**Background**

Club pilots who race quadcopters by the view from an on-board camera hit gates and ground every weekend. A specialist maker wants a racing quadcopter that its dealers can sell ready wired, without propellers, and repair at the counter with boards they already stock.

**Goals**

- Motor diagonal 300 mm. Propellers up to 6.5 inches turn at least 6 mm clear of every fixed part.
- 17 N from each of the four motors at 22.2 V, in bursts of 2 s. Total thrust at least 6 times the weight.
- Mass with battery, without propellers: 900 g.
- Under full thrust a motor moves 0.5 mm at most on its arm.
- Crash loads: 300 N upward at any one motor without a permanent bend, and 100 N on the top after a roll-over.
- Camera tilt set between 30 and 50 degrees upward without taking anything off.
- The pilot's colour shown by lights on every arm, and a flat panel of 40 x 30 mm on each side for the race number.
- A bent arm is changed with hand tools and no soldering.

**Constraints**

- Fits a carrying case of 300 x 300 x 160 mm inside, propellers off.
- Battery: 92 x 38 x 31 mm, 230 g, XT60 connector.
- Boards: M3 holes on 30.5 and 20 mm squares. Camera: 20 mm wide, M2 side screws. Motors: M3 screws on 16 to 19 mm circles, M5 propeller shaft. Video antenna: SMA.
- Flown in dry weather only.
- 200 a year. Dealer's shelf price 700 euros at most, and no more than 5,000 euros of tooling for the whole aircraft.
- The maker is a small light-engineering shop. It does not cut carbon or glass laminate, and its printers cannot run flexible plastics.

# The design

**What a crash asks of the frame**

1. *Crashes size the arms.* Thrust is 4 × 17 = 68 N in all, but a crash puts 300 N on one motor, 150 mm from the centre. On 900 g that is 300/0.9 = 333 m/s², so a 9 g camera pulls with 3 N, before the aircraft's spin is counted.

**Arms that bend one at a time**

2. *Four separate arms between two hub plates.* A one-piece X needs a 265 mm square blank, and one bent arm scraps it all. The case takes the full span, so nothing folds.

3. *Aluminium 7075-T6, 14 x 8 mm.* Phenolic laminate, at about 8 GPa, would give some 1.6 mm under thrust even as a solid bar. The arm's weakest section is at the start of the long pocket, 86 mm from the motor, with a modulus of 76 mm³. It yields at 490 × 76/86 = 430 N. In 6061-T6 it would yield at about 240 N, which fails the brief.

4. *Pockets from above.* Three pockets, 8 mm wide over a 1 mm floor, save about 12 g an arm. They stay on top, so neighbouring arms are mirror images. A solid arm could simply be turned over, but four would add 49 g. The free length is 111 mm. Under 17 N a solid bar gives 0.18 mm and one pocketed throughout 0.32 mm; the arm lies between.

5. *A brace along each side.* An arm's two hub screws are only 23.9 mm apart, so 100 N across the tip puts 100 × 145/23.9 = 607 N on the outer one. A 2 mm brace in 7075-T6 ties front and rear arm and shares such blows. It stands on edge, so it blocks little of the propellers' air. With its 17 mm middle height taken throughout, it bows at π² × 71,000 × 11.3/230² = 150 N. Moulded polyurethane clips hold its ends without screws.

**A hub that opens from below**

6. *Captive nuts.* Eight M3 screws enter from below into clinch nuts in the upper plate, where the deck leaves no room for a spanner. The arms' 3.1 mm holes fit the screws closely, because play there grows about sixfold at the motor. Both hub plates are 3 mm 6061-T6.

**17 N at each propeller**

7. *Direct drive.* A 6.5-inch disc needs 306 W ideally for 17 N, so about 510 W at 60 % efficiency. At 22,000 rpm that is 0.22 N m. A 1,300 rpm/V motor gives 7.3 mN m per ampere, or 0.26 N m at 35 A. The shaft's lower screw hands the 17 N to the lower of two 4 x 9 x 4 mm bearings, and so to the motor's base and the arm. The speed controller allows 55 A a motor.

**A tall pod between the propellers**

8. *Two flat side plates, 40 mm apart.* A pod only as high as the 20 mm board bay has no room for the number panel. The plates rise to a peak and leave 40 x 36 mm clear. A plate running straight to the tail would pass the propellers by about 1.5 mm. The notch under the fin ends it at x = 74.5 mm, which leaves √(31.6² + 84.1²) − 82.6 = 7.2 mm.

9. *Phenolic laminate for side plates, deck and top plate.* It insulates the solder joints, and lets the receiver's antenna work from inside the left plate.

10. *Soft corner lugs.* Four polyurethane lugs join pod and hub. With 100 N on the peak each front lug takes 32 N at most; the camera mount's feet pass part of the load to the top plate. After 0.5 mm of sag the plates' feet land on the deck. Metal inserts carry the hub's clamping force past the polyurethane.

**Battery, camera and wiring**

11. *Battery under the hub.* The pod fills the top. The printed nylon tray has end walls 93 mm apart, and its rim stands 2.5 mm below the pack, so the aircraft lands on the tray. The strap presses the pack up onto a rubber pad.

12. *Tilt held by friction.* Two wave washers press with 24 N each. At 0.2 friction and 2.2 mm radius they hold 21 N mm; a pull of 3 N asks 3 N × 3.5 mm = 10.5 N mm. Spin in an off-centre crash adds to that, so the hold is to be tested. A key reaches both screws through vents in the side plates.

13. *Leads along the arms.* Three 2.2 mm motor leads lie under each five-light board, which stands on 2.4 mm foam. They enter the pod through notches. Lights, camera and receiver draw 2.0 A of the 3 A at 5 V. The boards stay open to the air, as flying is in dry weather.

**Making 200 a year**

- Arms, braces and plates: routed from sheet and plate, with no dedicated tools. Window corners are 1.2 mm or more for the cutter.
- Standoffs and lug inserts: turned from 5 mm bar, tapped M3.
- Clips and lugs: 800 of each, injection moulded. These are the only two moulds.
- Tray, camera mount and antenna holder: printed in nylon powder; press bores are reamed.
- Light boards: FR4 circuit boards to our own layout, machine-placed.
- Bought: motors, controllers, transmitter, receiver, camera, antennas, battery, strap, screws and nuts.

**Assembly**

1. Press in the nuts. Fit clips to arms, and snap two arms onto each brace.
2. Join lugs, eared plate and deck; add the side plates while no arm blocks the driver.
3. Close the hub on a jig that pins each arm's shaft hole. Tighten eight screws and mount the motors.
4. Lower in the speed controller and solder its leads from above.
5. Fit lights, flight controller, transmitter, antenna holder, top plate and receiver.
6. Slide in the camera, and press its mount onto its feet while tightening. Add the remaining pod standoffs, tray and battery.

**Changing an arm**

Remove battery and tray. Cut the tape, lift the light board and unscrew the motor, leaving all leads connected; do the same on the other arm of that side. Take out that side's four hub screws, slide the braced pair out sideways, and pull the bent arm off its brace.

**Check against the brief**

- Diagonal 300 mm; propeller clearance 7.2 mm: met.
- 17 N a motor: to be tested on a thrust stand. The connector sees 140.7 A against its 140 A for 3 s; a 2 s burst makes two thirds of that heat.
- Thrust to weight: 68/10.1 = 6.7 at the estimated mass, without propellers. Six times allows 1,155 g, which leaves 125 g for them and their nuts; to be tested with the thrust.
- Mass 900 g: missed. The estimate is 1,030 g, the price of metal arms, braces and hub. Does the buyer want these parts in carbon, cut by an outside shop, with weight, strength and price worked out afresh, or will 1,030 g do? The model that follows still has the metal parts, and its release waits for the answer.
- Arm deflection: met in the arm itself, 0.32 mm at most; the hub plates' own give is to be measured.
- 300 N at a motor: the arm holds to 430 N. The outer hub screw sees 300 × 145/23.9 = 1.8 kN; the hub plates' bending stress round it is still to be worked out, and then tested.
- 100 N on the top: to be tested.
- Tilt: met, 25 to 55 degrees, with stops at 23 and 57.
- Lights and number panel: met.
- Arm change without soldering: met.
- Case: met, 265 x 263 x 142 mm with the strap's loose end folded up.
- Interfaces: met, except for 20 mm boards: the deck's holes for them are plain, and countersinks in the front four would break into the strap's window. Before release, a nylon adapter plate that sits on the 30.5 mm screws must be added, which the model that follows still lacks; whether small boards on it clear those screws and the top plate is to be checked.
- Price and tooling: not costed, so neither limit is shown to be kept. A parts list priced up to the dealer's shelf, and quotes for both moulds and the hub jig, must come before any mould is ordered. Routed plates, printed nylon and only two small moulds help to keep both limits.

One more weak spot: hover needs about 22,000/√6.7 = 8,500 rpm, or 142 Hz, and the arm's first bending mode is estimated near 136 Hz. Propellers must be balanced. The flight controller sits on silicone grommets, and the vibration is to be measured. None of this parts 142 Hz from 136 Hz: the arm's long pocket must be reshaped to move the mode away from hover, and both figures worked out again for the arm material and mass that the buyer chooses.

design.py (build123d, millimetres) builds the pieces and their assembly, and ends with product, the parts list, where each made piece names the folder of its shop programs. Its other words: bodies: what moves as one, the first standing still; joins: how the copies of a body hold; joints: a tree, each at 0 in the pose drawn; holds_by: the pair that keeps a setting, or hand, or load; stops: copies that meet at the end of a range; cables: drawn only; order: each copy with the way it comes from, and how far; show: about six seconds of the product at work; yearly: how many are made in a year; spec: the ratings, loads, sizes and flows of such a product; drives: what moves each axis; balances: it walks, flies, swims or balances. Part 1 of 2:

FILE: design.py
"""Braced 300 mm FPV racing quadcopter with a tall plate pod, without propellers.

Craft frame: x toward the tail, y to the right, z up from the underside of the arms.
"""
import math

from build123d import *


# ---- Stance
NOSE_DOWN = 30
CORNERS = {"front right": (-1, 1), "rear right": (1, 1), "rear left": (1, -1), "front left": (-1, -1)}
SIDES = (-1, 1)

# ---- Fasteners
M3, M3_CLEAR, M3_CORE = 3, 3.2, 2.5
M2, M2_CLEAR = 2, 2.2
SINK_D = 6.72                       # ISO 10642 M3 head
PRESS_NUT_HOLE, PRESS_NUT_D, PRESS_NUT_H, PRESS_NUT_SHANK = 4.2, 6.3, 1.5, 0.9   # self-clinching M3, for the aluminium eared plate
DECK_NUT_D, DECK_NUT_KNURL, DECK_NUT_SHANK = 5.56, 4.28, 1.5   # broaching KF2-M3, for laminate; its knurl, 4.68 over the crests, is drawn plain
NUT_AF, NUT_H, LOCK_NUT_H = 5.5, 2.4, 4
CORNER_R = 1.2                      # smallest inside corner of a routed plate

MOTOR_R = 150                       # half the motor diagonal
ARM_W, ARM_T = 14, 8
ARM_HOLE = 3.1                      # close fit on the hub screws, which set the arm's angle
POCKET_W, POCKET_FLOOR, POCKET_R = 8, 1, 2.5
ARM_POCKETS = [(10, 21), (64, 113.5), (115.5, 135)]   # under the eared plate, the LED board and the leads: they save weight where the arm bends least
ROOT_GAP = 0.1                      # each root flank stands back from the craft's middle planes
MOTOR_PCD, MOTOR_PCD_SMALL = 19, 16  # standard M3 motor patterns
SHAFT_HOLE = 7.5
# The tip about the motor's axis, along and across the craft: clip lobe, then crash spur (x, y, radius)
ARM_TIP = [(-7, -17, 6), (0, -19, 3), (3.5, -21, 4), (25, -21, 2), (25, -8, 2), (13, -8, 3), (13, 4, 10), (7, 14, 8),
           (4.5, 26.5, 1.5), (0.5, 26.5, 1.5), (-3.5, 14, 8), (-12, 8, 10), (-18.5, -8.6, 30)]

# ---- Hub
PLATE_T = 3
CENTRE_PITCH, BOLT_PITCH, HUB_SCREW_L = 7.2, 41, 16
LUG_X, LUG_Y = 40, 16
DECK_SCREW_X = 28.5
HUB_WAIST = [(7.5, 19.3, 2), (17, 28.5, 3), (28.5, 28.5, 4)]
WINDOWED_QUARTER = [*HUB_WAIST, (32, 20.3, 2), (44.5, 20.3, 4)]
HUB_WINDOW_HALF = [(40, 11, 2.5), (31, 11, 3), (16, 0, 1.5)]
EARED_QUARTER = [*HUB_WAIST, (31.5, 20.4, 2), (44.4, 20.4, 4.2), (44.4, 11.6, 4.2), (29, 11.6, 3), (29, 5, 2), (34.5, 0, 3)]
EARED_TRIANGLE = [(13.5, 2), (24.3, 2), (24.3, 11.8)]
EARED_Z = ARM_T

BRACE_T, BRACE_Y = 2, 91.5
TONGUE_TOP, TONGUE_BOTTOM, TONGUE_END = -3, -11.5, 131.5
CLIP_X, CLIP_L, CLIP_W, CLIP_DROP = 121.5, 13, 6.5, 15
CLIP_HEAD_W, CLIP_HEAD_H, CLIP_CHAMFER, CLIP_BLEND, CLIP_EYE = 9.5, 2.5, 1, 0.7, 1.5
SQUEEZE = 0.15                      # by which polyurethane is drawn into each face that it grips
SHOULDER_X, BARB_X = CLIP_X - CLIP_L / 2, CLIP_X + CLIP_L / 2 - SQUEEZE   # the clip sits between the brace's shoulder and its barb
BARB, BARB_RELIEF, BARB_RELIEF_L = 0.8, 2, 5
TONGUE = [(SHOULDER_X, TONGUE_BOTTOM, CORNER_R), (BARB_X - BARB_RELIEF_L, TONGUE_BOTTOM, 2), (BARB_X, TONGUE_BOTTOM + BARB_RELIEF, CORNER_R),
          (BARB_X, TONGUE_BOTTOM - BARB), (BARB_X + 0.6, TONGUE_BOTTOM - BARB), (TONGUE_END, TONGUE_BOTTOM + 1, 1), (TONGUE_END, TONGUE_TOP, 2),
          (SHOULDER_X, TONGUE_TOP, CORNER_R)]
BRACE_HALF = [(24, -2, 3), (49, -19.5, 3), (105, -19.5, 2), *TONGUE, (SHOULDER_X - 3, 0, 1), (77, 0, 4), (68, 15, 2)]

# ---- Standoffs and corner lugs. The shop prints no polyurethane: lugs and clips are moulded in it, and camera mount,
# tray and antenna holder are printed in tough nylon
STANDOFF_D, STANDOFF_CHAMFER, STANDOFF_THREAD, STANDOFF_DRILL = 5, 0.3, 8, 10   # thread depths
SLEEVE_BORE, SLEEVE_LAND, SLEEVE_RELIEF = 4.94, 5, 5.5   # nylon sleeves are pressed onto their standoffs, on a reamed land at each end
POD_W, DECK_STANDOFF_L = 40, 20
CROSS_X, CROSS_Z = 51, 6
LUG_W, LUG_EYE_R, LUG_STEP, LUG_CHAMFER = POD_W - 2 * (LUG_Y - SQUEEZE), 4.7, 4.8, 0.5   # the side plates squeeze the lugs' outer faces
LUG_BORE = STANDOFF_D - 2 * SQUEEZE   # stretched over the knurled insert and over the cross standoff

DECK_Z = EARED_Z + PLATE_T
DECK_TOP = DECK_Z + PLATE_T
STACK, SMALL_STACK, REAR_STACK_X = 30.5, 20, 52   # standard M3 board patterns
DECK_STANDOFF_X, DECK_STANDOFF_Y = (-37.5, -25, 25, 78), 12.5
NUT_RELIEF = 7
DECK_EDGE = 17.5
TAIL_FORK = [(73.5, 4, 3), (83.5, 10.5, 2), (83, DECK_EDGE, 2)]
DECK_HALF = [*TAIL_FORK, (71.5, DECK_EDGE, 2), (67.2, 20.5, 4), (63, DECK_EDGE, 2), (39, DECK_EDGE, 2.5), (39, 23.5, 2), (34, 28.5, 2),
             (-24, 28.5, 2), (-29, 23.5, 2), (-29, DECK_EDGE, 2), (-42, DECK_EDGE, 2), (-42, 10, 2), (-35, 5, 2)]
STRAP_WINDOW_QUARTER = [(9, 23.7, 1.5), (9, 18.5, 1.5), (7.5, 16.5, 2), (7.5, 13, 2), (6.4, 10, 4), (7.5, 7, 2)]
DECK_WINDOW_HALF = [(24, 6, 3), (19.3, 11.2, 2), (15.7, 9.7, 1.5), (15, 7, 1.5), (12, 4.5, 2)]
OCTAGON_AF = 16.5
TOP_T = 2
TOP_Z = DECK_TOP + DECK_STANDOFF_L
TOP_HALF = [*TAIL_FORK, (-41.5, DECK_EDGE, 2), (-41.5, 10, 2), (-31, 4, 2)]   # front fork
TOP_WINDOWS_X = (-6, REAR_STACK_X)

SIDE_T = 2
NOSE, NOSE_SLOPE, NOSE_RUN = (-65, 41.5), 50, 50
PEAK = (NOSE[0] + NOSE_RUN, NOSE[1] + NOSE_RUN * math.tan(math.radians(NOSE_SLOPE)))
SIDE_FOOT, NOTCH_X, NOTCH_TOP = DECK_TOP + 0.5, 16, 26.5
# At both ends of the hub, the foot's slanted corner clears the eared plate's ear
SIDE_OUTLINE = [(*PEAK, 1), (*NOSE, 3), (NOSE[0], -31, 3), (-55, -31, 3), (-51, -26, 3), (-51, -3, CORNER_R), (-43.5, -3, 4), (-43.5, 10, 2),
                (-40, SIDE_FOOT, 2), (-NOTCH_X, SIDE_FOOT, 1), (-NOTCH_X, NOTCH_TOP, CORNER_R), (NOTCH_X, NOTCH_TOP, CORNER_R), (NOTCH_X, SIDE_FOOT, 1),
                (40, SIDE_FOOT, 2), (43.5, 10, 2), (43.5, 4, 3), (54, -3, 4), (79, -3, 4), (88.5, 8, 3), (85, 13, 3), (74.5, 17, 3),
                (74.5, 38, 4), (89, 42.5, 6), (103, 75.5, 1), (85, 75.5, 2), (60, 51, 4), (35, 51, 3)]
SIDE_WINDOW = [(41.5, 24), (53, 14.5), (66.5, 14.5), (66.5, 24)]
EAR_SLOT_AT, EAR_SLOT_L, EAR_SLOT_W = (68.5, 7), 15, 4
VENT_D, VENT_PITCH, VENT_COLUMN = 4, 6.5, 6
NOSE_VENTS, NOSE_VENT_COLUMNS = (-57, 4), [(0, 6), (1.5, 6)]      # first hole; each column's first row and count
FIN_VENTS, FIN_VENT_COLUMNS = (43.5, 37.3), [(0, 1), (0.5, 1), (0, 2), (0.5, 1), (1, 1)]
MOUNT_POST = (-24.5, 42)
POD_POSTS = [MOUNT_POST, (92, 70), (-10, 91), (38.5, 45), (84.5, 49.5), (-59.5, -25)]
MOUNT_SETTING = 1.2                 # slot under the mount post's screw heads
CROSS_POSTS = [(side * CROSS_X, CROSS_Z) for side in SIDES]

# ---- Camera and its mount
CAMERA_AT = (NOSE_VENTS[0] + VENT_COLUMN, NOSE_VENTS[1] + 6.5 * VENT_PITCH)   # in line with the top vent, through which a key tightens the tilt
CAMERA_TILT, CAMERA_SWING = 40, 17  # 25 to 55 degrees up, with 2 to spare at each stop
CAMERA_W, CAMERA_FRONT, CAMERA_BACK, LENS_D = 20, 5, 12, 13       # standard 20 mm camera with M2 side screws
MOUNT_WALL, MOUNT_CHEEK, MOUNT_FRONT, MOUNT_LIP, SLEEVE_R = 2, 3, 4, 14, 4.2
MOUNT_ROOM = CAMERA_BACK * math.sin(math.radians(CAMERA_SWING)) + CAMERA_W / 2 * math.cos(math.radians(CAMERA_SWING))
BOSS_D, BOSS_H = 6.5, 0.3                                         # the cheeks touch the case only round its screws
WASHER_D, WASHER_T = 5, 0.5                                       # wave washer that keeps the tilt's friction
MOUNT_KEEL_Z, MOUNT_KEEL_X = 38, -42.5
FOOT_REACH, FOOT_TOE, FOOT_Y, FOOT_W = 12, 1.5, 5, 4              # two feet, as long ahead of the post as behind it

# ---- Battery, tray and strap
TRAY_L, TRAY_WALL, TRAY_ROOF, TRAY_H, TRAY_FILLET = 99, 2.5, 3, 38, 2
TRAY_SIDE = [(-TRAY_L / 2, 0), (-TRAY_L / 2, -24), (-46, -TRAY_H), (46, -TRAY_H), (TRAY_L / 2, -24), (TRAY_L / 2, 0)]
TRAY_END, TRAY_END_H, TRAY_GUSSET = 3, 28, 4   # end walls stop the pack fore and aft
LEAD_SLOT_W, LEAD_SLOT_TOP = 13, -14   # in the rear wall, open downward
TRAY_VENT_D, TRAY_VENTS, TRAY_VENT_COLUMNS = 3.5, (12, -30), [(-0.5, 5), (0, 4)] * 3
PAD_L, PAD_W, PAD_T = 90, 36, 1.5   # lies between the pack and the tray's screw heads
BATTERY_L, BATTERY_W, BATTERY_H = 92, 38, 31   # pack and strap lie inside the tray's walls, on which the craft lands
BATTERY_TOP = -PLATE_T - TRAY_ROOF - PAD_T
BATTERY_BOTTOM = BATTERY_TOP - BATTERY_H
STRAP_W, STRAP_T, STRAP_CURLED = 16, 1.2, 13
STRAP_NOTCH_W, STRAP_NOTCH_Z = STRAP_W + 2, BATTERY_BOTTOM + 8   # the strap turns in through the walls and presses the pack onto its pad
STRAP_TAIL = [(8, -27), (-8, -27), (-8, -42), (-15, -51), (-10, -62), (-1, -63), (0, -54), (8, -42)]
BUCKLE_Z, BUCKLE_WIRE = -41, 1.5
XT60_AT, XT60_W, XT60_H, XT60_L, XT60_PITCH, XT60_PIN = (68, -9, -22), 16, 8, 16, 7.2, 3.5   # standard XT60
BALANCE_AT, BALANCE_LEAD_Z = (56, 9, -30), -20   # standard JST XH

# ---- Motor, 2806.5 outrunner
BELL_D, BELL_FOOT, BELL_RIM, MOTOR_H, BELL_WALL = 32, 4.4, 15.8, 18, 0.6
PROP_SHAFT_D, PROP_SHAFT_L = 5, 15  # standard M5 propeller shaft; no propeller or nut is fitted
BASE_T, BASE_R, BASE_ARM_W, TUBE_D, LEAD_TAB = 4, 12.7, 6.4, 11, 13
STATOR_D, STATOR_H, STATOR_Z, TEETH, TOOTH_W, YOKE_D = 28, 6.5, 6.4, 12, 2, 15
COIL_BUILD, MAGNETS, MAGNET_W, AIR_GAP = 1.4, 14, 5.2, 0.25
BEARING_BORE, BEARING_D, BEARING_W, BEARING_SPLIT = 4, 9, 4, 5.6  # 684ZZ
BEARING_Z = (1.8, 9.8)
TUBE_TOP = BEARING_Z[1] + BEARING_W

# ---- LED boards
LED_FROM, LED_L, LED_W, LED_T = 70, 47, 12, 1
LED_FIRST, LED_PITCH, LED_COUNT, LED_PAD, LED_PAD_PITCH = 9, 7, 5, 2.5, 2.2
FOAM_W, FOAM_T = 2, 2.4
LED_Z = ARM_T + FOAM_T
TAPE_T, INNER_WRAP, OUTER_WRAP, WRAP_HUMP = 0.4, (63, 75), (111, 118), 1.4

# ---- Electronics under the top plate
BOARD_T, BOARD_W, GROMMET_HOLE = 1.6, 37, 4
GROMMET_D, GROMMET_LIP, GROMMET_NECK = 6, 1, 2.3
ESC_Z = DECK_TOP + NUT_H + GROMMET_LIP
ESC_FRONT, ESC_REAR, ESC_W = -20, 22, 38
PHASE_PADS_X, PHASE_PAD_Y, SUPPLY_PAD, PAD_H = (9.2, 5.6, 2), 17, (19.5, 7.2), 0.2
FC_Z = ESC_Z + BOARD_T + 2 * GROMMET_NECK
LED_SOCKET_AT, RADIO_SOCKET_X = (8, 12), 0.5
USB_X, USB_H = -7.5, 9              # standard USB-C, upright; its 12.4 x 6.5 plug comes down through the top plate's front window
SPACER_L, VTX_T, COAX_SOCKET = 9, 1.2, (-7, 15)
UFL_R, UFL_H, UFL_EXIT = 1.3, 2.2, 1.4   # standard U.FL, socket and plug together
VTX_Z = DECK_TOP + NUT_H + SPACER_L
SOCKET_L, SOCKET_H, PLUG_H, PLUG_IN, PLUG_OUT = 4.2, 2.9, 2, 3, 2   # JST SH, 1 mm pitch
PLUG_GRIP = 0.04
HARNESS_Y, VIDEO_PLUG_Y = -4.5, 5
CAP_D, CAP_L, CAP_X, CAP_LEGS = 10, 20, 33, 5
TIE_W, TIE_T = 2.5, 0.8
RX_X, RX_L, RX_W, RX_H, RX_TAPE, RX_BARE, RX_BOARD_T = 17, 18, 11, 4, 1, 4, 1.2
DIPOLE_AT, DIPOLE_L, DIPOLE_W, DIPOLE_T, DIPOLE_FEED = (0, 60), 35, 9, 0.4, 2
HOLDER_L, HOLDER_H, HOLDER_POCKET_AF = 4.5, 12, 8.3   # the pocket keys the socket's hexagon
STEM_D, STEM_L, RADOME_D, RADOME_L = 5, 11, 11, 14
SMA_D, SMA_PITCH, SMA_HOLE, SMA_L, SMA_AF, SMA_FLANGE, SMA_CRIMP = 6.35, 0.706, 6.6, 11.4, 8, 2, 3   # SMA bulkhead, 1/4-36
SMA_WASHER_D, SMA_WASHER_T, SMA_NUT_H = 10, 0.6, 2
SMA_COUPLING_L, SMA_MATE = 8, 5     # the antenna's nut seats on the socket's end face, 1.3 clear of the bulkhead nut
HOLDER_WEB = HOLDER_L - SMA_FLANGE
ANTENNA_AT = (DECK_STANDOFF_X[-1] + HOLDER_L / 2 - HOLDER_WEB, 0, TOP_Z - HOLDER_H / 2)
PHASE_D, SUPPLY_D, RIBBON_D, CORE_D, COAX_D = 2.2, 4, 1.2, 0.9, 1.2

LOW = (Align.CENTER, Align.CENTER, Align.MIN)
HIGH = (Align.CENTER, Align.CENTER, Align.MAX)


# ---- Sketch helpers
def outline(corners, radius=0):
    """A polygon through (x, y) or (x, y, radius), its corners rounded."""
    with BuildSketch() as shape:
        Polygon(*[c[:2] for c in corners], align=None)
        for x, y, *own in corners:
            if r := (own[0] if own else radius):
                fillet(shape.vertices().sort_by_distance((x, y, 0))[0], r)
    return shape.sketch


def both_sides(half):
    """Corners of one side, and their mirror image across the x axis."""
    return half + [(x, -y, *r) for x, y, *r in reversed(half) if y]


def both_ends(half):
    """Corners of one end, and their mirror image across the y axis."""
    return half + [(-x, y, *r) for x, y, *r in reversed(half) if x]


def four_ways(quarter):
    return both_ends(both_sides(quarter))


def turned(corners, angle, shift=(0, 0)):
    c, s = math.cos(math.radians(angle)), math.sin(math.radians(angle))
    return [(shift[0] + x * c - y * s, shift[1] + x * s + y * c, *r) for x, y, *r in corners]


def square(pitch, x=0):
    return [(x + sx * pitch / 2, sy * pitch / 2) for sx, sy in CORNERS.values()]


def honeycomb(first, columns):
    return [(first[0] + i * VENT_COLUMN, first[1] + (row + k) * VENT_PITCH) for i, (row, count) in enumerate(columns) for k in range(count)]


def on_face(points, z, up=True):
    """Places on a plate's upper or lower face, each with its z pointing out of the plate."""
    return [Pos(x, y, z) * Rot(0 if up else 180, 0, 0) for x, y in points]


def in_mount(*points):
    """Craft (x, z) as seen from the camera's pivot, x back along the lens axis."""
    return turned([(x - CAMERA_AT[0], z - CAMERA_AT[1]) for x, z in points], CAMERA_TILT)


HUB_SCREWS = square(CENTRE_PITCH) + square(BOLT_PITCH)
LUG_SCREWS = [(sx * LUG_X, sy * LUG_Y) for sx, sy in CORNERS.values()]
DECK_SCREWS = [(side * DECK_SCREW_X, 0) for side in SIDES]
DECK_POSTS = [(x, side * DECK_STANDOFF_Y) for x in DECK_STANDOFF_X for side in SIDES]
BOARD_SCREWS = square(STACK) + square(STACK, REAR_STACK_X)
MOTOR_SCREWS = [turned([(MOTOR_PCD / 2, 0)], 45 + 90 * k)[0] for k in range(4)]


# ---- Routed plates
def make_arm():
    apex, half = ROOT_GAP * math.sqrt(2), ARM_W / 2
    tip = turned(ARM_TIP, -45, (MOTOR_R, 0))
    tip[0], tip[-1] = (tip[0][0], -half, tip[0][2]), (tip[-1][0], half, tip[-1][2])
    notch, mouth = CENTRE_PITCH / math.sqrt(2), ARM_HOLE / 2
    root = [(apex + half, half, 1), (apex + mouth, mouth, 0.4), (notch, mouth, 0)]
    with BuildPart() as arm:
        extrude(outline([*tip, *both_sides(root)]), ARM_T)
        with Locations((notch, 0), (BOLT_PITCH / math.sqrt(2), 0)):
            Hole(ARM_HOLE / 2)
        with BuildSketch():
            with Locations((MOTOR_R, 0)):
                Circle(SHAFT_HOLE / 2)
                with PolarLocations((MOTOR_PCD + MOTOR_PCD_SMALL) / 4, 4, 45):
                    SlotCenterToCenter((MOTOR_PCD - MOTOR_PCD_SMALL) / 2, M3_CLEAR)
            with Locations(turned([(CLIP_X, BRACE_Y)], -45)):
                RectangleRounded(CLIP_L - 2 * SQUEEZE, CLIP_W - 2 * SQUEEZE, 1.6, rotation=-45)
        extrude(amount=ARM_T, mode=Mode.SUBTRACT)
        with BuildSketch(Plane.XY.offset(POCKET_FLOOR)):
            for start, end in ARM_POCKETS:
                with Locations(((start + end) / 2, 0)):
                    RectangleRounded(end - start, POCKET_W, POCKET_R)
        extrude(amount=ARM_T, mode=Mode.SUBTRACT)
    return arm.part


def make_mirrored_arm():
    with BuildPart() as arm:
        add(make_arm())
        mirror(about=Plane.XZ, mode=Mode.REPLACE)
    return arm.part


def make_windowed_plate():
    with BuildPart() as plate:
        extrude(outline(four_ways(WINDOWED_QUARTER)), PLATE_T)
        for angle in (0, 180):
            extrude(outline(turned(both_sides(HUB_WINDOW_HALF), angle)), PLATE_T, mode=Mode.SUBTRACT)
        with Locations(LUG_SCREWS):
            Hole(M3_CLEAR / 2)
        with Locations(on_face(HUB_SCREWS, 0, up=False)):
            CounterSinkHole(M3_CLEAR / 2, SINK_D / 2, counter_sink_angle=90)
    return plate.part


def make_eared_plate():
    with BuildPart() as plate:
        extrude(outline(four_ways(EARED_QUARTER)), PLATE_T)
        for sx, sy in CORNERS.values():
            extrude(outline([(sx * x, sy * y) for x, y in EARED_TRIANGLE], CORNER_R), PLATE_T, mode=Mode.SUBTRACT)
        with Locations(HUB_SCREWS):
            Hole(PRESS_NUT_HOLE / 2)
        with Locations(DECK_SCREWS):
            Hole(M3_CLEAR / 2)
        with Locations(on_face(LUG_SCREWS, PLATE_T)):
            CounterSinkHole(M3_CLEAR / 2, SINK_D / 2, counter_sink_angle=90)
    return plate.part


def octagon(x):
    corner = OCTAGON_AF / 2 / math.cos(math.radians(22.5))
    return outline([turned([(corner, 0)], 22.5 + 45 * k, (x, 0))[0] for k in range(8)], 2)


def make_deck():
    with BuildPart() as deck:
        extrude(outline(both_sides(DECK_HALF)), PLATE_T)
        extrude(outline(both_sides(both_ends(STRAP_WINDOW_QUARTER[::-1]))), PLATE_T, mode=Mode.SUBTRACT)
        for angle in (0, 180):
            extrude(outline(turned(both_sides(DECK_WINDOW_HALF), angle)), PLATE_T, mode=Mode.SUBTRACT)
        extrude(octagon(REAR_STACK_X), PLATE_T, mode=Mode.SUBTRACT)
        with Locations(square(BOLT_PITCH)):
            Hole(NUT_RELIEF / 2)
        with Locations(DECK_SCREWS):
            Hole(PRESS_NUT_HOLE / 2)
        with Locations(square(SMALL_STACK) + square(SMALL_STACK, REAR_STACK_X)):
            Hole(M3_CLEAR / 2)
        with Locations(on_face(DECK_POSTS + BOARD_SCREWS, 0, up=False)):
            CounterSinkHole(M3_CLEAR / 2, SINK_D / 2, counter_sink_angle=90)
    return deck.part


def make_top_plate():
    with BuildPart() as plate:
        extrude(outline(both_sides(TOP_HALF)), TOP_T)
        for x in TOP_WINDOWS_X:
            extrude(octagon(x), TOP_T, mode=Mode.SUBTRACT)
        with Locations(DECK_POSTS):
            Hole(M3_CLEAR / 2)
    return plate.part


def make_brace():
    with BuildPart() as brace:
        extrude(outline(both_ends(BRACE_HALF)), BRACE_T)
    return brace.part


def make_side_plate():
    with BuildPart() as plate:
        extrude(outline(SIDE_OUTLINE), SIDE_T)
        extrude(outline(SIDE_WINDOW, CORNER_R), SIDE_T, mode=Mode.SUBTRACT)
        with BuildSketch():
            with Locations(EAR_SLOT_AT):
                SlotOverall(EAR_SLOT_L, EAR_SLOT_W)
            with Locations(MOUNT_POST):
                SlotCenterToCenter(MOUNT_SETTING, M3_CLEAR, rotation=90)
        extrude(amount=SIDE_T, mode=Mode.SUBTRACT)
        with Locations(honeycomb(NOSE_VENTS, NOSE_VENT_COLUMNS) + honeycomb(FIN_VENTS, FIN_VENT_COLUMNS)):
            Hole(VENT_D / 2)
        with Locations(POD_POSTS[1:] + CROSS_POSTS):
            Hole(M3_CLEAR / 2)
    return plate.part


# ---- Turned standoffs
def standoff(length):
    """Round spacer with an M3 thread in each end; short ones are drilled through."""
    with BuildPart() as post:
        Cylinder(STANDOFF_D / 2, length, align=LOW)
        chamfer(post.edges().filter_by(GeomType.CIRCLE), STANDOFF_CHAMFER)
        with Locations(on_face([(0, 0)], length) + on_face([(0, 0)], 0, up=False)):
            Hole(M3_CORE / 2, STANDOFF_DRILL)
            Hole(M3 / 2, STANDOFF_THREAD)
    return post.part


def make_pod_standoff():
    return standoff(POD_W)


def make_cross_standoff():
    return standoff(POD_W)


def make_deck_standoff():
    return standoff(DECK_STANDOFF_L)


def make_lug_insert():
    return standoff(ARM_T)


# ---- Moulded pieces
def make_brace_clip():
    """Pulled through the arm's slot by its eye; the brace's tongue snaps through its window, and is drawn up against the arm."""
    window = TONGUE_TOP - TONGUE_BOTTOM - 2 * SQUEEZE
    with BuildPart() as clip:
        with Locations((0, 0, -CLIP_DROP)):
            Box(CLIP_L, CLIP_W, CLIP_DROP + ARM_T, align=LOW)
        chamfer(clip.edges().filter_by(Axis.Z), CLIP_CHAMFER)
        chamfer(clip.faces().sort_by(Axis.Z)[0].edges().filter_by(Axis.X), CLIP_BLEND)
        with BuildSketch(Plane.XY.offset(ARM_T)):
            RectangleRounded(CLIP_L, CLIP_HEAD_W, CLIP_CHAMFER)
        extrude(amount=CLIP_HEAD_H)
        fillet(clip.faces().sort_by(Axis.Z)[-1].edges(), CLIP_BLEND)
        with BuildSketch(Plane.YZ):
            with Locations((0, TONGUE_TOP - window / 2)):
                Rectangle(BRACE_T - 2 * SQUEEZE, window)
            with Locations((0, (TONGUE_BOTTOM - CLIP_DROP) / 2)):
                Circle(CLIP_EYE / 2)
        extrude(amount=CLIP_L / 2, both=True, mode=Mode.SUBTRACT)
    return clip.part


def make_corner_lug():
    """Turns the fixing through 90 degrees: upright insert between the hub plates, cross bore for the pod."""
    reach, half = CROSS_X - LUG_X, LUG_W / 2
    eye_top, eye_bottom, tip, blend = CROSS_Z + LUG_EYE_R, CROSS_Z - LUG_EYE_R, reach + LUG_EYE_R, LUG_EYE_R - 0.5
    side = [(-half, 0), (LUG_STEP, 0, 4), (reach - 3, eye_bottom, 4), (tip, eye_bottom, blend), (tip, eye_top, blend), (LUG_STEP + 1.5, eye_top, 1),
            (LUG_STEP, ARM_T), (-half, ARM_T)]
    with BuildPart() as lug:
        extrude(Plane.XZ * outline(side), half, both=True)
        chamfer(lug.faces().filter_by(Axis.Y).edges(), LUG_CHAMFER)
        with BuildSketch():
            Rectangle(half, LUG_W, align=(Align.MAX, Align.CENTER))
            Circle(half, mode=Mode.SUBTRACT)
        extrude(amount=ARM_T, mode=Mode.SUBTRACT)
        with Locations(Pos(reach, 0, CROSS_Z) * Rot(90, 0, 0)):
            Hole(LUG_BORE / 2)
        Hole(LUG_BORE / 2)
    return lug.part


# ---- Printed pieces
def make_camera_mount():
    """A frame round the camera, pressed onto a pod standoff, which is set down in its slots until both feet bear on the top plate."""
    post, = in_mount(MOUNT_POST)
    outer, half, sole = MOUNT_ROOM + MOUNT_WALL, CAMERA_W / 2 + MOUNT_CHEEK, TOP_Z + TOP_T
    cheek = [(-MOUNT_FRONT, outer), (-MOUNT_FRONT, -outer), (MOUNT_LIP - MOUNT_FRONT, -outer),
             *in_mount((MOUNT_KEEL_X, MOUNT_KEEL_Z), (MOUNT_POST[0], MOUNT_KEEL_Z)), (post[0], outer)]
    foot = in_mount(*[(MOUNT_POST[0] + x, z) for x, z in both_ends([(FOOT_REACH, sole), (FOOT_REACH, sole + FOOT_TOE), (SLEEVE_R - 1, MOUNT_POST[1])])])
    with BuildPart() as mount:
        extrude(Plane.XZ * outline(cheek), half, both=True)
        Box(2 * post[0] + 20, CAMERA_W + 2 * BOSS_H, 2 * MOUNT_ROOM, mode=Mode.SUBTRACT)
        with Locations([Pos(0, side * CAMERA_W / 2, 0) * Rot(-90 * side, 0, 0) for side in SIDES]):
            Cone(BOSS_D / 2, BOSS_D / 2 + 2 * BOSS_H, BOSS_H, align=LOW)
        for side in SIDES:
            extrude(Plane.XZ.offset(side * (FOOT_Y + FOOT_W / 2)) * outline(foot), FOOT_W / 2, both=True)
        with Locations(Pos(post[0], 0, post[1]) * Rot(90, 0, 0)):
            Cylinder(SLEEVE_R, POD_W)
            Hole(SLEEVE_BORE / 2)
            Cylinder(SLEEVE_RELIEF / 2, POD_W - 2 * SLEEVE_LAND, mode=Mode.SUBTRACT)
        with Locations(Rot(90, 0, 0)):
            Hole(M2_CLEAR / 2)
    return mount.part


def make_battery_tray():
    """A box that is open below: the pack goes in between its end walls, and the strap passes a notch in each side."""
    vents = honeycomb(TRAY_VENTS, TRAY_VENT_COLUMNS)
    with BuildPart() as tray:
        extrude(Plane.XZ * outline([(x, z, 4 if z else 0) for x, z in TRAY_SIDE]), POD_W / 2 + TRAY_WALL, both=True)
        channel = outline(both_ends([(POD_W / 2, -TRAY_H), (POD_W / 2, -TRAY_ROOF, TRAY_FILLET)]))
        extrude(Plane.YZ * channel, TRAY_L / 2 - TRAY_END, both=True, mode=Mode.SUBTRACT)
        with BuildSketch(Plane.YZ):
            with Locations((0, -TRAY_END_H)):
                RectangleRounded(POD_W, TRAY_H, TRAY_GUSSET, align=(Align.CENTER, Align.MAX))
        extrude(amount=TRAY_L / 2, both=True, mode=Mode.SUBTRACT)
        with BuildSketch(Plane.YZ):
            with Locations([(side * XT60_AT[1], LEAD_SLOT_TOP) for side in SIDES]):
                RectangleRounded(LEAD_SLOT_W, TRAY_H, 3, align=(Align.CENTER, Align.MAX))
        extrude(amount=TRAY_L / 2, mode=Mode.SUBTRACT)
        with BuildSketch(Plane.XZ):
            with Locations([(side * x, z) for x, z in vents for side in SIDES]):
                Circle(TRAY_VENT_D / 2)
            with Locations((0, STRAP_NOTCH_Z + PLATE_T)):
                RectangleRounded(STRAP_NOTCH_W, TRAY_H, 1, align=(Align.CENTER, Align.MAX))
        extrude(amount=POD_W, both=True, mode=Mode.SUBTRACT)
        with Locations(on_face(LUG_SCREWS, -TRAY_ROOF, up=False)):
            Cylinder(SINK_D / 2 + 0.2, TRAY_FILLET, align=LOW, mode=Mode.SUBTRACT)
            CounterSinkHole(M3_CLEAR / 2 + 0.1, SINK_D / 2, TRAY_ROOF, counter_sink_angle=90)
    return tray.part


def make_antenna_holder():
    """A bridge on two sleeves, which are pressed onto the rear deck standoffs and shut in by the top plate."""
    posts = [(0, side * DECK_STANDOFF_Y, -DECK_STANDOFF_L / 2) for side in SIDES]
    with BuildPart() as holder:
        Box(HOLDER_L, 2 * DECK_STANDOFF_Y, HOLDER_H, align=HIGH)
        with Locations(posts):
            Cylinder(SLEEVE_R, DECK_STANDOFF_L)
            Hole(SLEEVE_BORE / 2)
            Cylinder(SLEEVE_RELIEF / 2, DECK_STANDOFF_L - 2 * SLEEVE_LAND, mode=Mode.SUBTRACT)
        with Locations(Pos(0, 0, -HOLDER_H / 2) * Rot(0, 90, 0)):
            Hole(SMA_HOLE / 2)
        with BuildSketch(Plane.YZ.offset(-HOLDER_L / 2)):
            with Locations((0, -HOLDER_H / 2)):
                RegularPolygon(HOLDER_POCKET_AF / 2, 6, major_radius=False)
        extrude(amount=SMA_FLANGE, mode=Mode.SUBTRACT)
    return holder.part


def make_led_board():
    with BuildPart() as board:
        Box(LED_L, LED_W, LED_T, align=(Align.MIN, Align.CENTER, Align.MIN))
    return board.part


# ---- Motor: z = 0 on the arm, the leads toward -x
def make_motor_base():
    with BuildPart() as base:
        with BuildSketch():
            Circle(YOKE_D / 2)
            for angle in (45, -45):
                SlotOverall(2 * BASE_R, BASE_ARM_W, rotation=angle)
            Rectangle(LEAD_TAB, 3 * PHASE_D + 0.6, align=(Align.MAX, Align.CENTER))
        extrude(amount=BASE_T)
        Cylinder(TUBE_D / 2 + 0.7, STATOR_Z, align=LOW)
        Cylinder(TUBE_D / 2, TUBE_TOP, align=LOW)
        Hole(BEARING_D / 2 - 0.7)
        Cylinder(BEARING_D / 2, BEARING_Z[0] + BEARING_W, align=LOW, mode=Mode.SUBTRACT)
        with Locations((0, 0, TUBE_TOP)):
            Hole(BEARING_D / 2, BEARING_W)
        with Locations(MOTOR_SCREWS):
            Hole(M3 / 2)
    return base.part


def make_motor_stator():
    with BuildPart() as stator:
        with BuildSketch(Plane.XY.offset(STATOR_Z)):
            Circle(STATOR_D / 2)
            Circle(STATOR_D / 2 - 0.9, mode=Mode.SUBTRACT)
            with PolarLocations(STATOR_D / 2, TEETH, 180 / TEETH):
                Rectangle(3, 1.4, mode=Mode.SUBTRACT)
            with PolarLocations((STATOR_D + YOKE_D) / 4 - 0.5, TEETH):
                Rectangle((STATOR_D - YOKE_D) / 2, TOOTH_W)
            Circle(YOKE_D / 2)
            Circle(TUBE_D / 2, mode=Mode.SUBTRACT)
        extrude(amount=STATOR_H)
    return stator.part


def make_motor_winding():
    """A coil on each tooth, linked by the ring of cross-over wires."""
    start, length = YOKE_D / 2 + 0.6, 4.7
    with BuildPart() as coil:
        with BuildSketch(Plane.YZ.offset(start)):
            with Locations((0, STATOR_Z + STATOR_H / 2)):
                RectangleRounded(TOOTH_W + 2.2, STATOR_H + 2 * COIL_BUILD, 1.6)
                Rectangle(TOOTH_W, STATOR_H, mode=Mode.SUBTRACT)
        extrude(amount=length)
    with BuildPart() as winding:
        with BuildSketch(Plane.XY.offset(STATOR_Z - 1)):
            Circle(start + 0.8)
            Circle(start - 0.8, mode=Mode.SUBTRACT)
        extrude(amount=0.8)
        with PolarLocations(0, TEETH):
            add(coil.part)
    return winding.part


def make_motor_bell():
    rim, inside, hub = BELL_D / 2, BELL_D / 2 - BELL_WALL, PROP_SHAFT_D / 2
    section = [(hub, TUBE_TOP + 1), (4.5, TUBE_TOP + 1), (6, BELL_RIM), (inside - 2, BELL_RIM - 1), (inside, BELL_RIM - 1.5), (inside, BELL_FOOT),
               (rim, BELL_FOOT), (rim, BELL_RIM + 0.4), (rim - 1, BELL_RIM + 1.2), (6.5, MOTOR_H - 0.4), (6, MOTOR_H), (hub, MOTOR_H)]
    vent = outline(both_sides([(14, 0, 8), (12.6, 5.4, 1.2), (7, 1.8, 1.2)]))
    with BuildPart() as bell:
        revolve(Plane.XZ * outline(section), Axis.Z)
        for k in range(6):
            extrude(Rot(0, 0, 60 * k) * vent, MOTOR_H, mode=Mode.SUBTRACT)
    return bell.part


def make_motor_magnets():
    """Arc magnets, standing on their spacer ring."""
    outer, inner = BELL_D / 2 - BELL_WALL, STATOR_D / 2 + AIR_GAP
    with BuildPart() as magnets:
        with BuildSketch(Plane.XY.offset(STATOR_Z - 1)):
            Circle(outer)
            Circle(inner, mode=Mode.SUBTRACT)
        extrude(amount=STATOR_H + 1.5)
        with BuildSketch(Plane.XY.offset(STATOR_Z - 0.5)):
            with PolarLocations(inner, MAGNETS):
                Rectangle(4, 2 * math.pi * inner / MAGNETS - MAGNET_W)
        extrude(amount=STATOR_H + 1, mode=Mode.SUBTRACT)
    return magnets.part


def make_motor_shaft():
    with BuildPart() as shaft:
        with Locations((0, 0, TUBE_TOP)):
            Cylinder(PROP_SHAFT_D / 2, MOTOR_H + PROP_SHAFT_L - TUBE_TOP, align=LOW)
            chamfer(shaft.edges().sort_by(Axis.Z)[-1], 0.5)
            Cylinder(BEARING_SPLIT / 2, 1, align=LOW)
            Cylinder(BEARING_BORE / 2, TUBE_TOP - BEARING_Z[0], align=HIGH)
        Cylinder(M3_CORE / 2, BEARING_Z[0] + 5, align=LOW, mode=Mode.SUBTRACT)
    return shaft.part


def make_motor_shaft_screw():
    """Its flanged head bears on the lower bearing and keeps the bell on."""
    with BuildPart() as screw:
        with Locations((0, 0, BEARING_Z[0])):
            Cylinder(BEARING_SPLIT / 2, 1.5, align=HIGH)
            Cylinder(M3_CORE / 2, 4, align=LOW)
        with BuildSketch():
            RegularPolygon(0.75, 6, major_radius=False)
        extrude(amount=1.3, mode=Mode.SUBTRACT)
    return screw.part


def ring(outer, inner, height):
    with BuildPart() as part:
        Cylinder(outer / 2, height, align=LOW)
        Hole(inner / 2)
    return part.part


def make_bearing_outer_ring():
    return ring(BEARING_D, BEARING_SPLIT + 0.1, BEARING_W)


def make_bearing_inner_ring():
    return ring(BEARING_SPLIT, BEARING_BORE, BEARING_W)


# ---- Bought electronics
def socket(pins):
    """JST SH socket on z = 0, its mouth at x = 0 facing +x."""
    with BuildPart() as shell:
        Box(SOCKET_L, pins + 2, SOCKET_H, align=(Align.MAX, Align.CENTER, Align.MIN))
        with Locations((0, 0, SOCKET_H / 2)):
            Box(2 * PLUG_IN, pins + 1, PLUG_H, mode=Mode.SUBTRACT)
    return shell.part


def plug(pins):
    with BuildPart() as body:
        Box(PLUG_IN, pins + 1 + PLUG_GRIP, PLUG_H, align=(Align.MAX, Align.CENTER, Align.CENTER))
        Box(PLUG_OUT, pins + 2, SOCKET_H - 0.3, align=(Align.MIN, Align.CENTER, Align.CENTER))
    return body.part


def make_harness_plug():
    return plug(8)


def make_video_plug():
    return plug(4)


def make_receiver_plug():
    return plug(4)


def make_led_plug():
    return plug(3)


ESC_SOCKET = Pos(ESC_FRONT, HARNESS_Y, BOARD_T) * Rot(0, 0, 180)
FC_HARNESS_SOCKET = Pos(-BOARD_W / 2, HARNESS_Y, BOARD_T) * Rot(0, 0, 180)
FC_CAMERA_SOCKET = Pos(-BOARD_W / 2, VIDEO_PLUG_Y, BOARD_T) * Rot(0, 0, 180)
FC_VIDEO_SOCKET = Pos(BOARD_W / 2, VIDEO_PLUG_Y, BOARD_T)
FC_RADIO_SOCKET = Pos(RADIO_SOCKET_X, 0, BOARD_T + SOCKET_L) * Rot(0, -90, 0)
FC_LED_SOCKETS = [Pos(sx * LED_SOCKET_AT[0], sy * LED_SOCKET_AT[1], BOARD_T) * Rot(0, 0, 90 * sy) for sx, sy in CORNERS.values()]
VTX_SOCKET = Pos(-BOARD_W / 2, -VIDEO_PLUG_Y, VTX_T) * Rot(0, 0, 180)


def make_speed_controller():
    """Four three-phase bridges under the board; controllers, gate drivers, shunt and all solder pads on top, the motors' at its side edges."""
    with BuildPart() as esc:
        with BuildSketch():
            with Locations(((ESC_FRONT + ESC_REAR) / 2, 0)):
                RectangleRounded(ESC_REAR - ESC_FRONT, ESC_W, 3)
        extrude(amount=BOARD_T)
        with Locations(square(STACK)):
            Hole(GROMMET_HOLE / 2)
        with GridLocations(3.9, 8, 6, 4):
            Box(3.3, 5.5, 1, align=HIGH)
        with Locations((0, 0, BOARD_T)):
            with Locations([(sx * x, sy * PHASE_PAD_Y) for x in PHASE_PADS_X for sx, sy in CORNERS.values()]):
                Box(2.8, 3.6, PAD_H, align=LOW)
            with GridLocations(14, 9, 2, 2):
                Box(5, 5, 1, align=LOW)
            with GridLocations(12, 22, 2, 2):
                Box(4, 4, 0.9, align=LOW)
            with Locations((14, 0)):
                Box(3.2, 6.4, 0.8, align=LOW)
            with Locations([(SUPPLY_PAD[0], side * (SUPPLY_PAD[1] - 1.5)) for side in SIDES]):
                Box(4.6, 8, PAD_H, align=LOW)
        with Locations(ESC_SOCKET):
            add(socket(8))
    return esc.part


def make_flight_controller():
    """Processor, gyro, barometer, display chip and all sockets on top; converters below."""
    with BuildPart() as fc:
        with BuildSketch():
            RectangleRounded(BOARD_W, BOARD_W, 3)
        extrude(amount=BOARD_T)
        with Locations(square(STACK)):
            Hole(GROMMET_HOLE / 2)
        for x, y, length, width, height in [(7.5, -1, 10, 10, 1.4), (-11.7, 0, 2.5, 3, 0.9), (0, 12, 4.4, 9.7, 1.1), (0, -14, 2, 2.5, 0.9), (0, -8, 3.2, 2.5, 0.8)]:
            with Locations((x, y, BOARD_T)):
                Box(length, width, height, align=LOW)
        with GridLocations(12, 0, 2, 1):
            Box(5, 5, 2.5, align=HIGH)
        usb_mouth = Plane(origin=(USB_X, 0, BOARD_T + USB_H))
        with BuildSketch(usb_mouth):
            SlotOverall(9, 3.2, rotation=90)
        extrude(amount=-USB_H)
        with BuildSketch(usb_mouth):
            SlotOverall(8.3, 2.5, rotation=90)
        extrude(amount=-6.2, mode=Mode.SUBTRACT)
        with Locations(FC_LED_SOCKETS):
            add(socket(3))
        with Locations(FC_HARNESS_SOCKET):
            add(socket(8))
        with Locations(FC_CAMERA_SOCKET, FC_VIDEO_SOCKET, FC_RADIO_SOCKET):
            add(socket(4))
    return fc.part


def make_grommet():
    with BuildPart() as grommet:
        Cylinder(GROMMET_D / 2, GROMMET_LIP, align=HIGH)
        Cylinder(GROMMET_HOLE / 2, BOARD_T, align=LOW)
        with Locations((0, 0, BOARD_T)):
            Cylinder(GROMMET_D / 2, GROMMET_NECK, align=LOW)
        Hole(M3_CLEAR / 2)
    return grommet.part


def make_video_transmitter():
    with BuildPart() as vtx:
        with BuildSketch():
            RectangleRounded(BOARD_W, BOARD_W, 3)
        extrude(amount=VTX_T)
        with Locations(square(STACK)):
            Hole(M3_CLEAR / 2)
        with Locations((0, 0, VTX_T)):
            Box(21, 23, 2, align=LOW)
            with GridLocations(0, 4, 1, 6):
                Box(21, 1.2, 4, align=LOW)
            with Locations(COAX_SOCKET):
                Cylinder(UFL_R, UFL_H, align=LOW)
        with Locations(VTX_SOCKET):
            add(socket(4))
    return vtx.part


def make_antenna_socket():
    with BuildPart() as jack:
        with BuildSketch(Plane.YZ):
            RegularPolygon(SMA_AF / 2, 6, major_radius=False)
        extrude(amount=-SMA_FLANGE)
        for d, length in ((SMA_D, SMA_L), (SMA_CRIMP, -SMA_FLANGE - SMA_CRIMP)):
            with BuildSketch(Plane.YZ):
                Circle(d / 2)
            extrude(amount=length)
    return jack.part


def make_antenna_washer():  # its teeth are left off
    return ring(SMA_WASHER_D, SMA_HOLE, SMA_WASHER_T)


def make_antenna_nut():
    with BuildPart() as nut:
        with BuildSketch():
            RegularPolygon(SMA_AF / 2, 6, major_radius=False)
        extrude(amount=SMA_NUT_H)
        Hole(SMA_D / 2)
    return nut.part


def make_video_antenna():
    with BuildPart() as antenna:
        with BuildSketch(Plane.YZ.offset(STEM_L)):
            Circle(RADOME_D / 2)
        extrude(amount=RADOME_L)
        fillet(antenna.edges().filter_by(GeomType.CIRCLE), 2)
        with BuildSketch(Plane.YZ):
            Circle(STEM_D / 2)
        extrude(amount=STEM_L)
        with BuildSketch(Plane.YZ):
            RegularPolygon(SMA_AF / 2, 6, major_radius=False)
        extrude(amount=SMA_COUPLING_L)
        with Locations(Rot(0, -90, 0)):
            Hole(SMA_D / 2, SMA_MATE)
    return antenna.part


def block(length, width, height, radius):
    with BuildPart() as part:
        with BuildSketch():
            RectangleRounded(length, width, radius)
        extrude(amount=height)
    return part.part


def make_receiver():
    """Sleeved, but for the end of its board with the antenna's socket."""
    with BuildPart() as receiver:
        add(block(RX_L, RX_W, RX_H, 1.5))
        with Locations(((RX_L - RX_BARE) / 2, 0, RX_BOARD_T)):
            Box(RX_BARE, RX_W, RX_H, align=LOW, mode=Mode.SUBTRACT)
            Cylinder(UFL_R, UFL_H, align=LOW)
    return receiver.part


def make_receiver_tape():
    return block(RX_L - 2, RX_W - 1, RX_TAPE, 0.5)


def make_receiver_antenna():
    """A printed dipole on adhesive film, the coax soldered to its middle."""
    with BuildPart() as dipole:
        add(block(DIPOLE_L, DIPOLE_W, DIPOLE_T, 1))
        Box(DIPOLE_FEED + 1, 2 * DIPOLE_FEED, DIPOLE_FEED, align=LOW)
    return dipole.part


def make_camera():
    """Square case looking toward -x, its lens sunk in a hood."""
    with BuildPart() as camera:
        with BuildSketch(Plane.YZ.offset(-CAMERA_FRONT)):
            RectangleRounded(CAMERA_W, CAMERA_W, 1.5)
        extrude(amount=CAMERA_FRONT + CAMERA_BACK)
        with BuildSketch(Plane.YZ.offset(-CAMERA_FRONT)):
            RectangleRounded(CAMERA_W - 2.4, CAMERA_W - 2.4, 1)
        extrude(amount=2, mode=Mode.SUBTRACT)
        with Locations(Pos(2 - CAMERA_FRONT, 0, 0) * Rot(0, -90, 0)):
            Cylinder(LENS_D / 2, 1.4, align=LOW)
            Cone(LENS_D / 2 - 3.5, LENS_D / 2 - 1, 1.4, align=LOW, mode=Mode.SUBTRACT)
        with Locations([Pos(0, side * CAMERA_W / 2, 0) * Rot(-90 * side, 0, 0) for side in SIDES]):
            Hole(M2 / 2, 4)
        with Locations((CAMERA_BACK, 0, 0)):
            Box(2 * PLUG_IN, 5, PLUG_H, mode=Mode.SUBTRACT)
    return camera.part


def make_capacitor():
    leg, leg_z = 0.8, ESC_Z + BOARD_T + PAD_H - DECK_TOP - CAP_D / 2
    with BuildPart() as can:
        with BuildSketch(Plane.YZ):
            Circle(CAP_D / 2)
        extrude(amount=CAP_L)
        fillet(can.edges().filter_by(GeomType.CIRCLE), 0.6)
        with BuildSketch(Plane.YZ):
            with Locations([(side * CAP_LEGS / 2, leg_z + leg / 2) for side in SIDES]):
                Circle(leg / 2)
        extrude(amount=SUPPLY_PAD[0] - 1.5 - CAP_X)
    return can.part


def make_battery():
    with BuildPart() as pack:
        Box(BATTERY_L, BATTERY_W, BATTERY_H, align=LOW)
        fillet(pack.edges(), 2)
    return pack.part


def make_battery_pad():
    return block(PAD_L, PAD_W, PAD_T, 3)


def xt60_section(inset):
    w, h = XT60_W / 2 - inset, XT60_H / 2 - inset
    return Plane.YZ * outline(both_sides([(w, h - 2), (w - 2, h), (-w, h)]))


def make_xt60_plug():
    """The craft's half: a keyed shroud round two pins."""
    with BuildPart() as shroud:
        extrude(xt60_section(0), XT60_L, dir=(1, 0, 0))
        extrude(xt60_section(0.8), XT60_L / 2, dir=(1, 0, 0), mode=Mode.SUBTRACT)
        with BuildSketch(Plane.YZ.offset(2)):
            with GridLocations(XT60_PITCH, 0, 2, 1):
                Circle((XT60_PIN + PLUG_GRIP) / 2)
        extrude(amount=XT60_L / 2)
    return shroud.part


def make_xt60_socket():
    with BuildPart() as body:
        extrude(xt60_section(0), XT60_L / 2, dir=(-1, 0, 0))
        extrude(xt60_section(0.8), XT60_L / 2, dir=(1, 0, 0))
        with BuildSketch(Plane.YZ.offset(1)):
            with GridLocations(XT60_PITCH, 0, 2, 1):
                Circle(XT60_PIN / 2)
        extrude(amount=XT60_L / 2, mode=Mode.SUBTRACT)
    return body.part


def make_balance_plug():
    with BuildPart() as housing:
        Box(7.5, 19.5, 4, align=(Align.MIN, Align.CENTER, Align.CENTER))
        with Locations((7.5, 0, 0)):
            with GridLocations(0, 2.5, 1, 7):
                Box(8, 1.2, 1.2, mode=Mode.SUBTRACT)
    return housing.part


# ---- Straps, tapes and ties
def make_battery_strap():
    """Round the hub's waist, the tray and the battery; its edges curl up in the deck's window, and the free end hangs from the buckle."""
    width, waist = POD_W + 2 * TRAY_WALL, HUB_WAIST[0][1]
    loop = outline(both_ends([(BATTERY_W / 2 - 0.8, BATTERY_BOTTOM), (width / 2, STRAP_NOTCH_Z), (width / 2, -PLATE_T), (waist + 0.2, DECK_Z),
                              (waist - 6, DECK_Z), (CENTRE_PITCH, HUB_SCREW_L - PLATE_T)]))
    with BuildPart() as strap:
        extrude(Plane.YZ * offset(loop, STRAP_T, mode=Mode.PRIVATE), STRAP_W / 2, both=True)
        extrude(Plane.YZ * loop, STRAP_W / 2, both=True, mode=Mode.SUBTRACT)
        with Locations([(side * (STRAP_CURLED + STRAP_W) / 2, 0, EARED_Z) for side in SIDES]):
            Box(STRAP_W, width, 2 * PLATE_T + STRAP_T, align=LOW, mode=Mode.SUBTRACT)
        extrude(Plane.XZ.offset(width / 2) * outline(STRAP_TAIL), STRAP_T, dir=(0, -1, 0))
        with BuildSketch(Plane.XY.offset(BUCKLE_Z)):
            with Locations((0, -(width + STRAP_T) / 2)):
                RectangleRounded(STRAP_W + 2 * BUCKLE_WIRE, STRAP_T + 2 * BUCKLE_WIRE, BUCKLE_WIRE)
        extrude(amount=BUCKLE_WIRE)
    return strap.part


def make_foam_strip():
    return block(LED_L, FOAM_W, FOAM_T, 0.3)


def wrap(span, hump):
    """Cloth tape wound round the arm, the motor leads and the end of the LED board."""
    top = LED_Z + LED_T
    around = lambda t: outline(both_ends([(ARM_W / 2 + t, -t), (ARM_W / 2 + t, ARM_T + t / 4), (LED_W / 2 + t * 0.8, top + t)] + [(2.5, top + hump + t)] * (hump > 0)))
    with BuildPart() as tape:
        extrude(Plane.YZ.offset(span[0]) * around(TAPE_T), span[1] - span[0], dir=(1, 0, 0))
        extrude(Plane.YZ.offset(span[0]) * around(0), span[1] - span[0], dir=(1, 0, 0), mode=Mode.SUBTRACT)
    return tape.part


def make_inner_wrap():
    return wrap(INNER_WRAP, WRAP_HUMP)


def make_outer_wrap():
    return wrap(OUTER_WRAP, 0)


def make_deck_tie():
    """Through two deck holes and over the capacitor and both battery leads."""
    side, top = SMALL_STACK / 2 - TIE_T / 2, DECK_TOP + CAP_D
    loop = lambda t: outline(both_ends([(side + t, DECK_Z - t, t), (side + t, top + t, 3 + t)]))
    with BuildPart() as tie:
        extrude(Plane.YZ * loop(TIE_T), TIE_W / 2, both=True)
        extrude(Plane.YZ * loop(0), TIE_W / 2, both=True, mode=Mode.SUBTRACT)
        with Locations((0, side + 2, top - 5.5)):
            Box(4.4, 3.5, 4)
    return tie.part

# ---- Standard fasteners
def screw(d, length, head, key, key_top, key_depth):
    """head: its half section from the shank outward; z = 0 as in the standard."""
    with BuildPart() as part:
        revolve(Plane.XZ * outline([(0, -length), (d / 2 - 0.3, -length), (d / 2, 0.3 - length), *head, (0, key_top)]), Axis.Z)
        with BuildSketch(Plane.XY.offset(key_top)):
            RegularPolygon(key / 2, 6, major_radius=False)
        extrude(amount=-key_depth, mode=Mode.SUBTRACT)
    return part.part


def countersunk_screw(length):
    return screw(M3, length, [(M3 / 2, (M3 - SINK_D) / 2), (SINK_D / 2, 0)], 2, 0, 1.3)


def button_screw(length):
    return screw(M3, length, [(M3 / 2, 0), (2.85, 0), (2.85, 0.4, 0), (2, 1.65, 1.5)], 2, 1.65, 1.1)


def make_camera_screw():
    return screw(M2, 6, [(M2 / 2, 0), (1.9, 0), (1.9, 2, 0.2)], 1.5, 2, 1.1)


def make_nut():
    with BuildPart() as nut:
        with BuildSketch():
            RegularPolygon(NUT_AF / 2, 6, major_radius=False)
        extrude(amount=NUT_H)
        Hole(M3 / 2)
    return nut.part


def make_lock_nut():
    with BuildPart() as nut:
        add(make_nut())
        with Locations((0, 0, NUT_H)):
            Cone(2.6, 2.2, LOCK_NUT_H - NUT_H, align=LOW)
        Hole(M3 / 2)
    return nut.part


def round_nut(body, shank, shank_length):
    with BuildPart() as nut:
        Cylinder(body / 2, PRESS_NUT_H, align=LOW)
        Cylinder(shank / 2, shank_length, align=HIGH)
        Hole(M3 / 2)
    return nut.part


def make_press_nut():
    return round_nut(PRESS_NUT_D, PRESS_NUT_HOLE, PRESS_NUT_SHANK)


def make_deck_nut():
    return round_nut(DECK_NUT_D, DECK_NUT_KNURL, DECK_NUT_SHANK)


def make_wave_washer():  # drawn flat at its fitted height
    return ring(WASHER_D, M2_CLEAR, WASHER_T)


def make_spacer():
    return ring(STANDOFF_D, M3_CLEAR, SPACER_L)


# ---- Places
STANCE = math.radians(NOSE_DOWN)
HUB_HEIGHT = (CLIP_X + CLIP_L / 2) * math.sin(STANCE) + CLIP_DROP * math.cos(STANCE)
POSE = Pos(0, 0, HUB_HEIGHT) * Rot(0, 0, 90) * Rot(0, -NOSE_DOWN, 0)
ARMS = [Rot(0, 0, math.degrees(math.atan2(sy, sx))) for sx, sy in CORNERS.values()]
ARM_COPIES = ["Mirrored arm-1", "Arm-1", "Mirrored arm-2", "Arm-2"]   # in the order of CORNERS
MOTORS = [arm * Pos(MOTOR_R, 0, ARM_T) for arm in ARMS]
CAMERA = Pos(CAMERA_AT[0], 0, CAMERA_AT[1]) * Rot(0, CAMERA_TILT, 0)
ESC, FC, VTX = Pos(0, 0, ESC_Z), Pos(0, 0, FC_Z), Pos(REAR_STACK_X, 0, VTX_Z)
MOUTH = Pos(0, 0, SOCKET_H / 2)
HARNESS_PLUGS = [ESC * ESC_SOCKET * MOUTH, FC * FC_HARNESS_SOCKET * MOUTH]
VIDEO_PLUGS = [CAMERA * Pos(CAMERA_BACK, 0, 0), FC * FC_CAMERA_SOCKET * MOUTH, FC * FC_VIDEO_SOCKET * MOUTH, VTX * VTX_SOCKET * MOUTH]
LED_PLUGS = [FC * place * MOUTH for place in FC_LED_SOCKETS]
RECEIVER_PLUG = FC * FC_RADIO_SOCKET * MOUTH
ANTENNA_SEAT = Pos(ANTENNA_AT) * Rot(0, 90, 0)
DIPOLE = Pos(DIPOLE_AT[0], -POD_W / 2, DIPOLE_AT[1]) * Rot(-90, 0, 0)
BALANCE = Pos(BALANCE_AT) * Rot(0, 90, 0)
RECEIVER = Pos(RX_X, 0, TOP_Z + TOP_T + RX_TAPE)


def across(x, y, z, side=-1):
    """A place whose z points to the left (side -1) or to the right."""
    return Pos(x, y, z) * Rot(-90 * side, 0, 0)


def placed(piece, places):
    return [POSE * place * piece for place in places]


def at(x, y, z, place=Location()):
    return [round(v, 4) for v in (POSE * place * Pos(x, y, z)).position]


def way(x, y, z, place=Location()):
    return [round(v, 6) for v in (Location((0, 0, 0), (POSE * place).orientation) * Pos(x, y, z)).position.normalized()]


UP, DOWN, AFT, FORE, RIGHT, LEFT = way(0, 0, 1), way(0, 0, -1), way(1, 0, 0), way(-1, 0, 0), way(0, 1, 0), way(0, -1, 0)


# ---- Cables
def cable(d, colour, *stations):
    """stations: (point, direction) or (point, direction, body)."""
    return {"d": d, "finish": f"{colour} rubber", "through": [[body[0] if body else "frame", point, heading] for point, heading, *body in stations]}


def phase_lead(arm, sx, sy, k):
    """From the motor along the arm, under the LED board, up over the deck and through the side plate's notch, onto the speed controller."""
    v, low, pad = (k - 1) * (PHASE_D + 0.1), ARM_T + PHASE_D / 2 + 0.05, ESC_Z + BOARD_T + PAD_H + PHASE_D / 2
    inward, x = way(-1, 0, 0, arm), PHASE_PADS_X[k]
    return cable(PHASE_D, "black", (at(MOTOR_R - LEAD_TAB, v * sx * sy, low, arm), inward), (at(INNER_WRAP[0] - 1, v * sx * sy, low, arm), inward),
                 (at(45, v * sx * sy, DECK_TOP + 2, arm), way(-1, 0, 0.35, arm)), (at(sx * (17 + x / 3), sy * (28 + v), pad - 1), way(-sx, -sy * 0.2, 0.2)),
                 (at(sx * x, sy * PHASE_PAD_Y, pad), way(-sx * 0.45, -sy, 0)))


def led_lead(arm, sx, sy, k):
    """One of 5 V, data and ground: from the LED board, over the motor leads and through the notch, to a plug on the flight controller."""
    low, high, v = LED_Z + LED_T + CORE_D / 2, FC_Z + BOARD_T + SOCKET_H / 2, k * (CORE_D + 0.1)
    inward, x = way(-1, 0, 0, arm), LED_SOCKET_AT[0] - v
    return cable(CORE_D, "black", (at(LED_FROM + LED_PAD, k * LED_PAD_PITCH * sx * sy, low, arm), inward), (at(INNER_WRAP[0] - 1, v * sx * sy, low + 0.2, arm), inward),
                 (at(45, v * sx * sy, DECK_TOP + 5.5, arm), way(-1, 0, 0.35, arm)), (at(sx * (19 - v / 3), sy * (28 + v), high - 4), way(-sx, -sy * 0.25, 0.2)),
                 (at(sx * (x + 1), sy * POD_W / 2, high - 1), way(-sx * 0.35, -sy, 0.3)), (at(sx * x, sy * (LED_SOCKET_AT[1] + PLUG_OUT), high), way(0, -sy, 0)))


def radio_lead(k, colour):
    """One of 5 V, ground, TX and RX: from its plug up through the top plate's window to the receiver."""
    y = (k - 1.5) * (CORE_D + 0.1)
    return cable(CORE_D, colour, (at(PLUG_OUT, y, 0, RECEIVER_PLUG), UP), (at(RADIO_SOCKET_X - 1, y, TOP_Z + TOP_T), way(0.3, 0, 1)),
                 (at(-RX_L / 2, y, RX_H / 2, RECEIVER), AFT))


def supply_lead(side, colour):
    """From the XT60 plug round the tail, under the antenna and the deck tie, to the speed controller's pad."""
    x, y, z = XT60_AT
    run, pad = side * SUPPLY_PAD[1], ESC_Z + BOARD_T + PAD_H + SUPPLY_D / 2
    return cable(SUPPLY_D, colour, (at(x + XT60_L, y + side * XT60_PITCH / 2, z), AFT), (at(x + XT60_L + 18, y / 2 + side * 3, z + 19), way(0, 0.2, 1)),
                 (at(x + 12, side * 3.5, pad - 2), FORE), (at(CAP_X + CAP_L + 3, run, pad - 2), FORE), (at(CAP_X + 4, run, pad - 2), FORE), (at(SUPPLY_PAD[0], run, pad), FORE))


def battery_lead(side, colour):
    x, y, z = XT60_AT
    return cable(SUPPLY_D, colour, (at(BATTERY_L / 2, y + side * XT60_PITCH / 2, z), AFT), (at(x - XT60_L / 2, y + side * XT60_PITCH / 2, z), AFT))


def out_of(place, body="frame"):
    return at(PLUG_OUT, 0, 0, place), way(1, 0, 0, place), body


def into(place):
    return at(PLUG_OUT, 0, 0, place), way(-1, 0, 0, place)
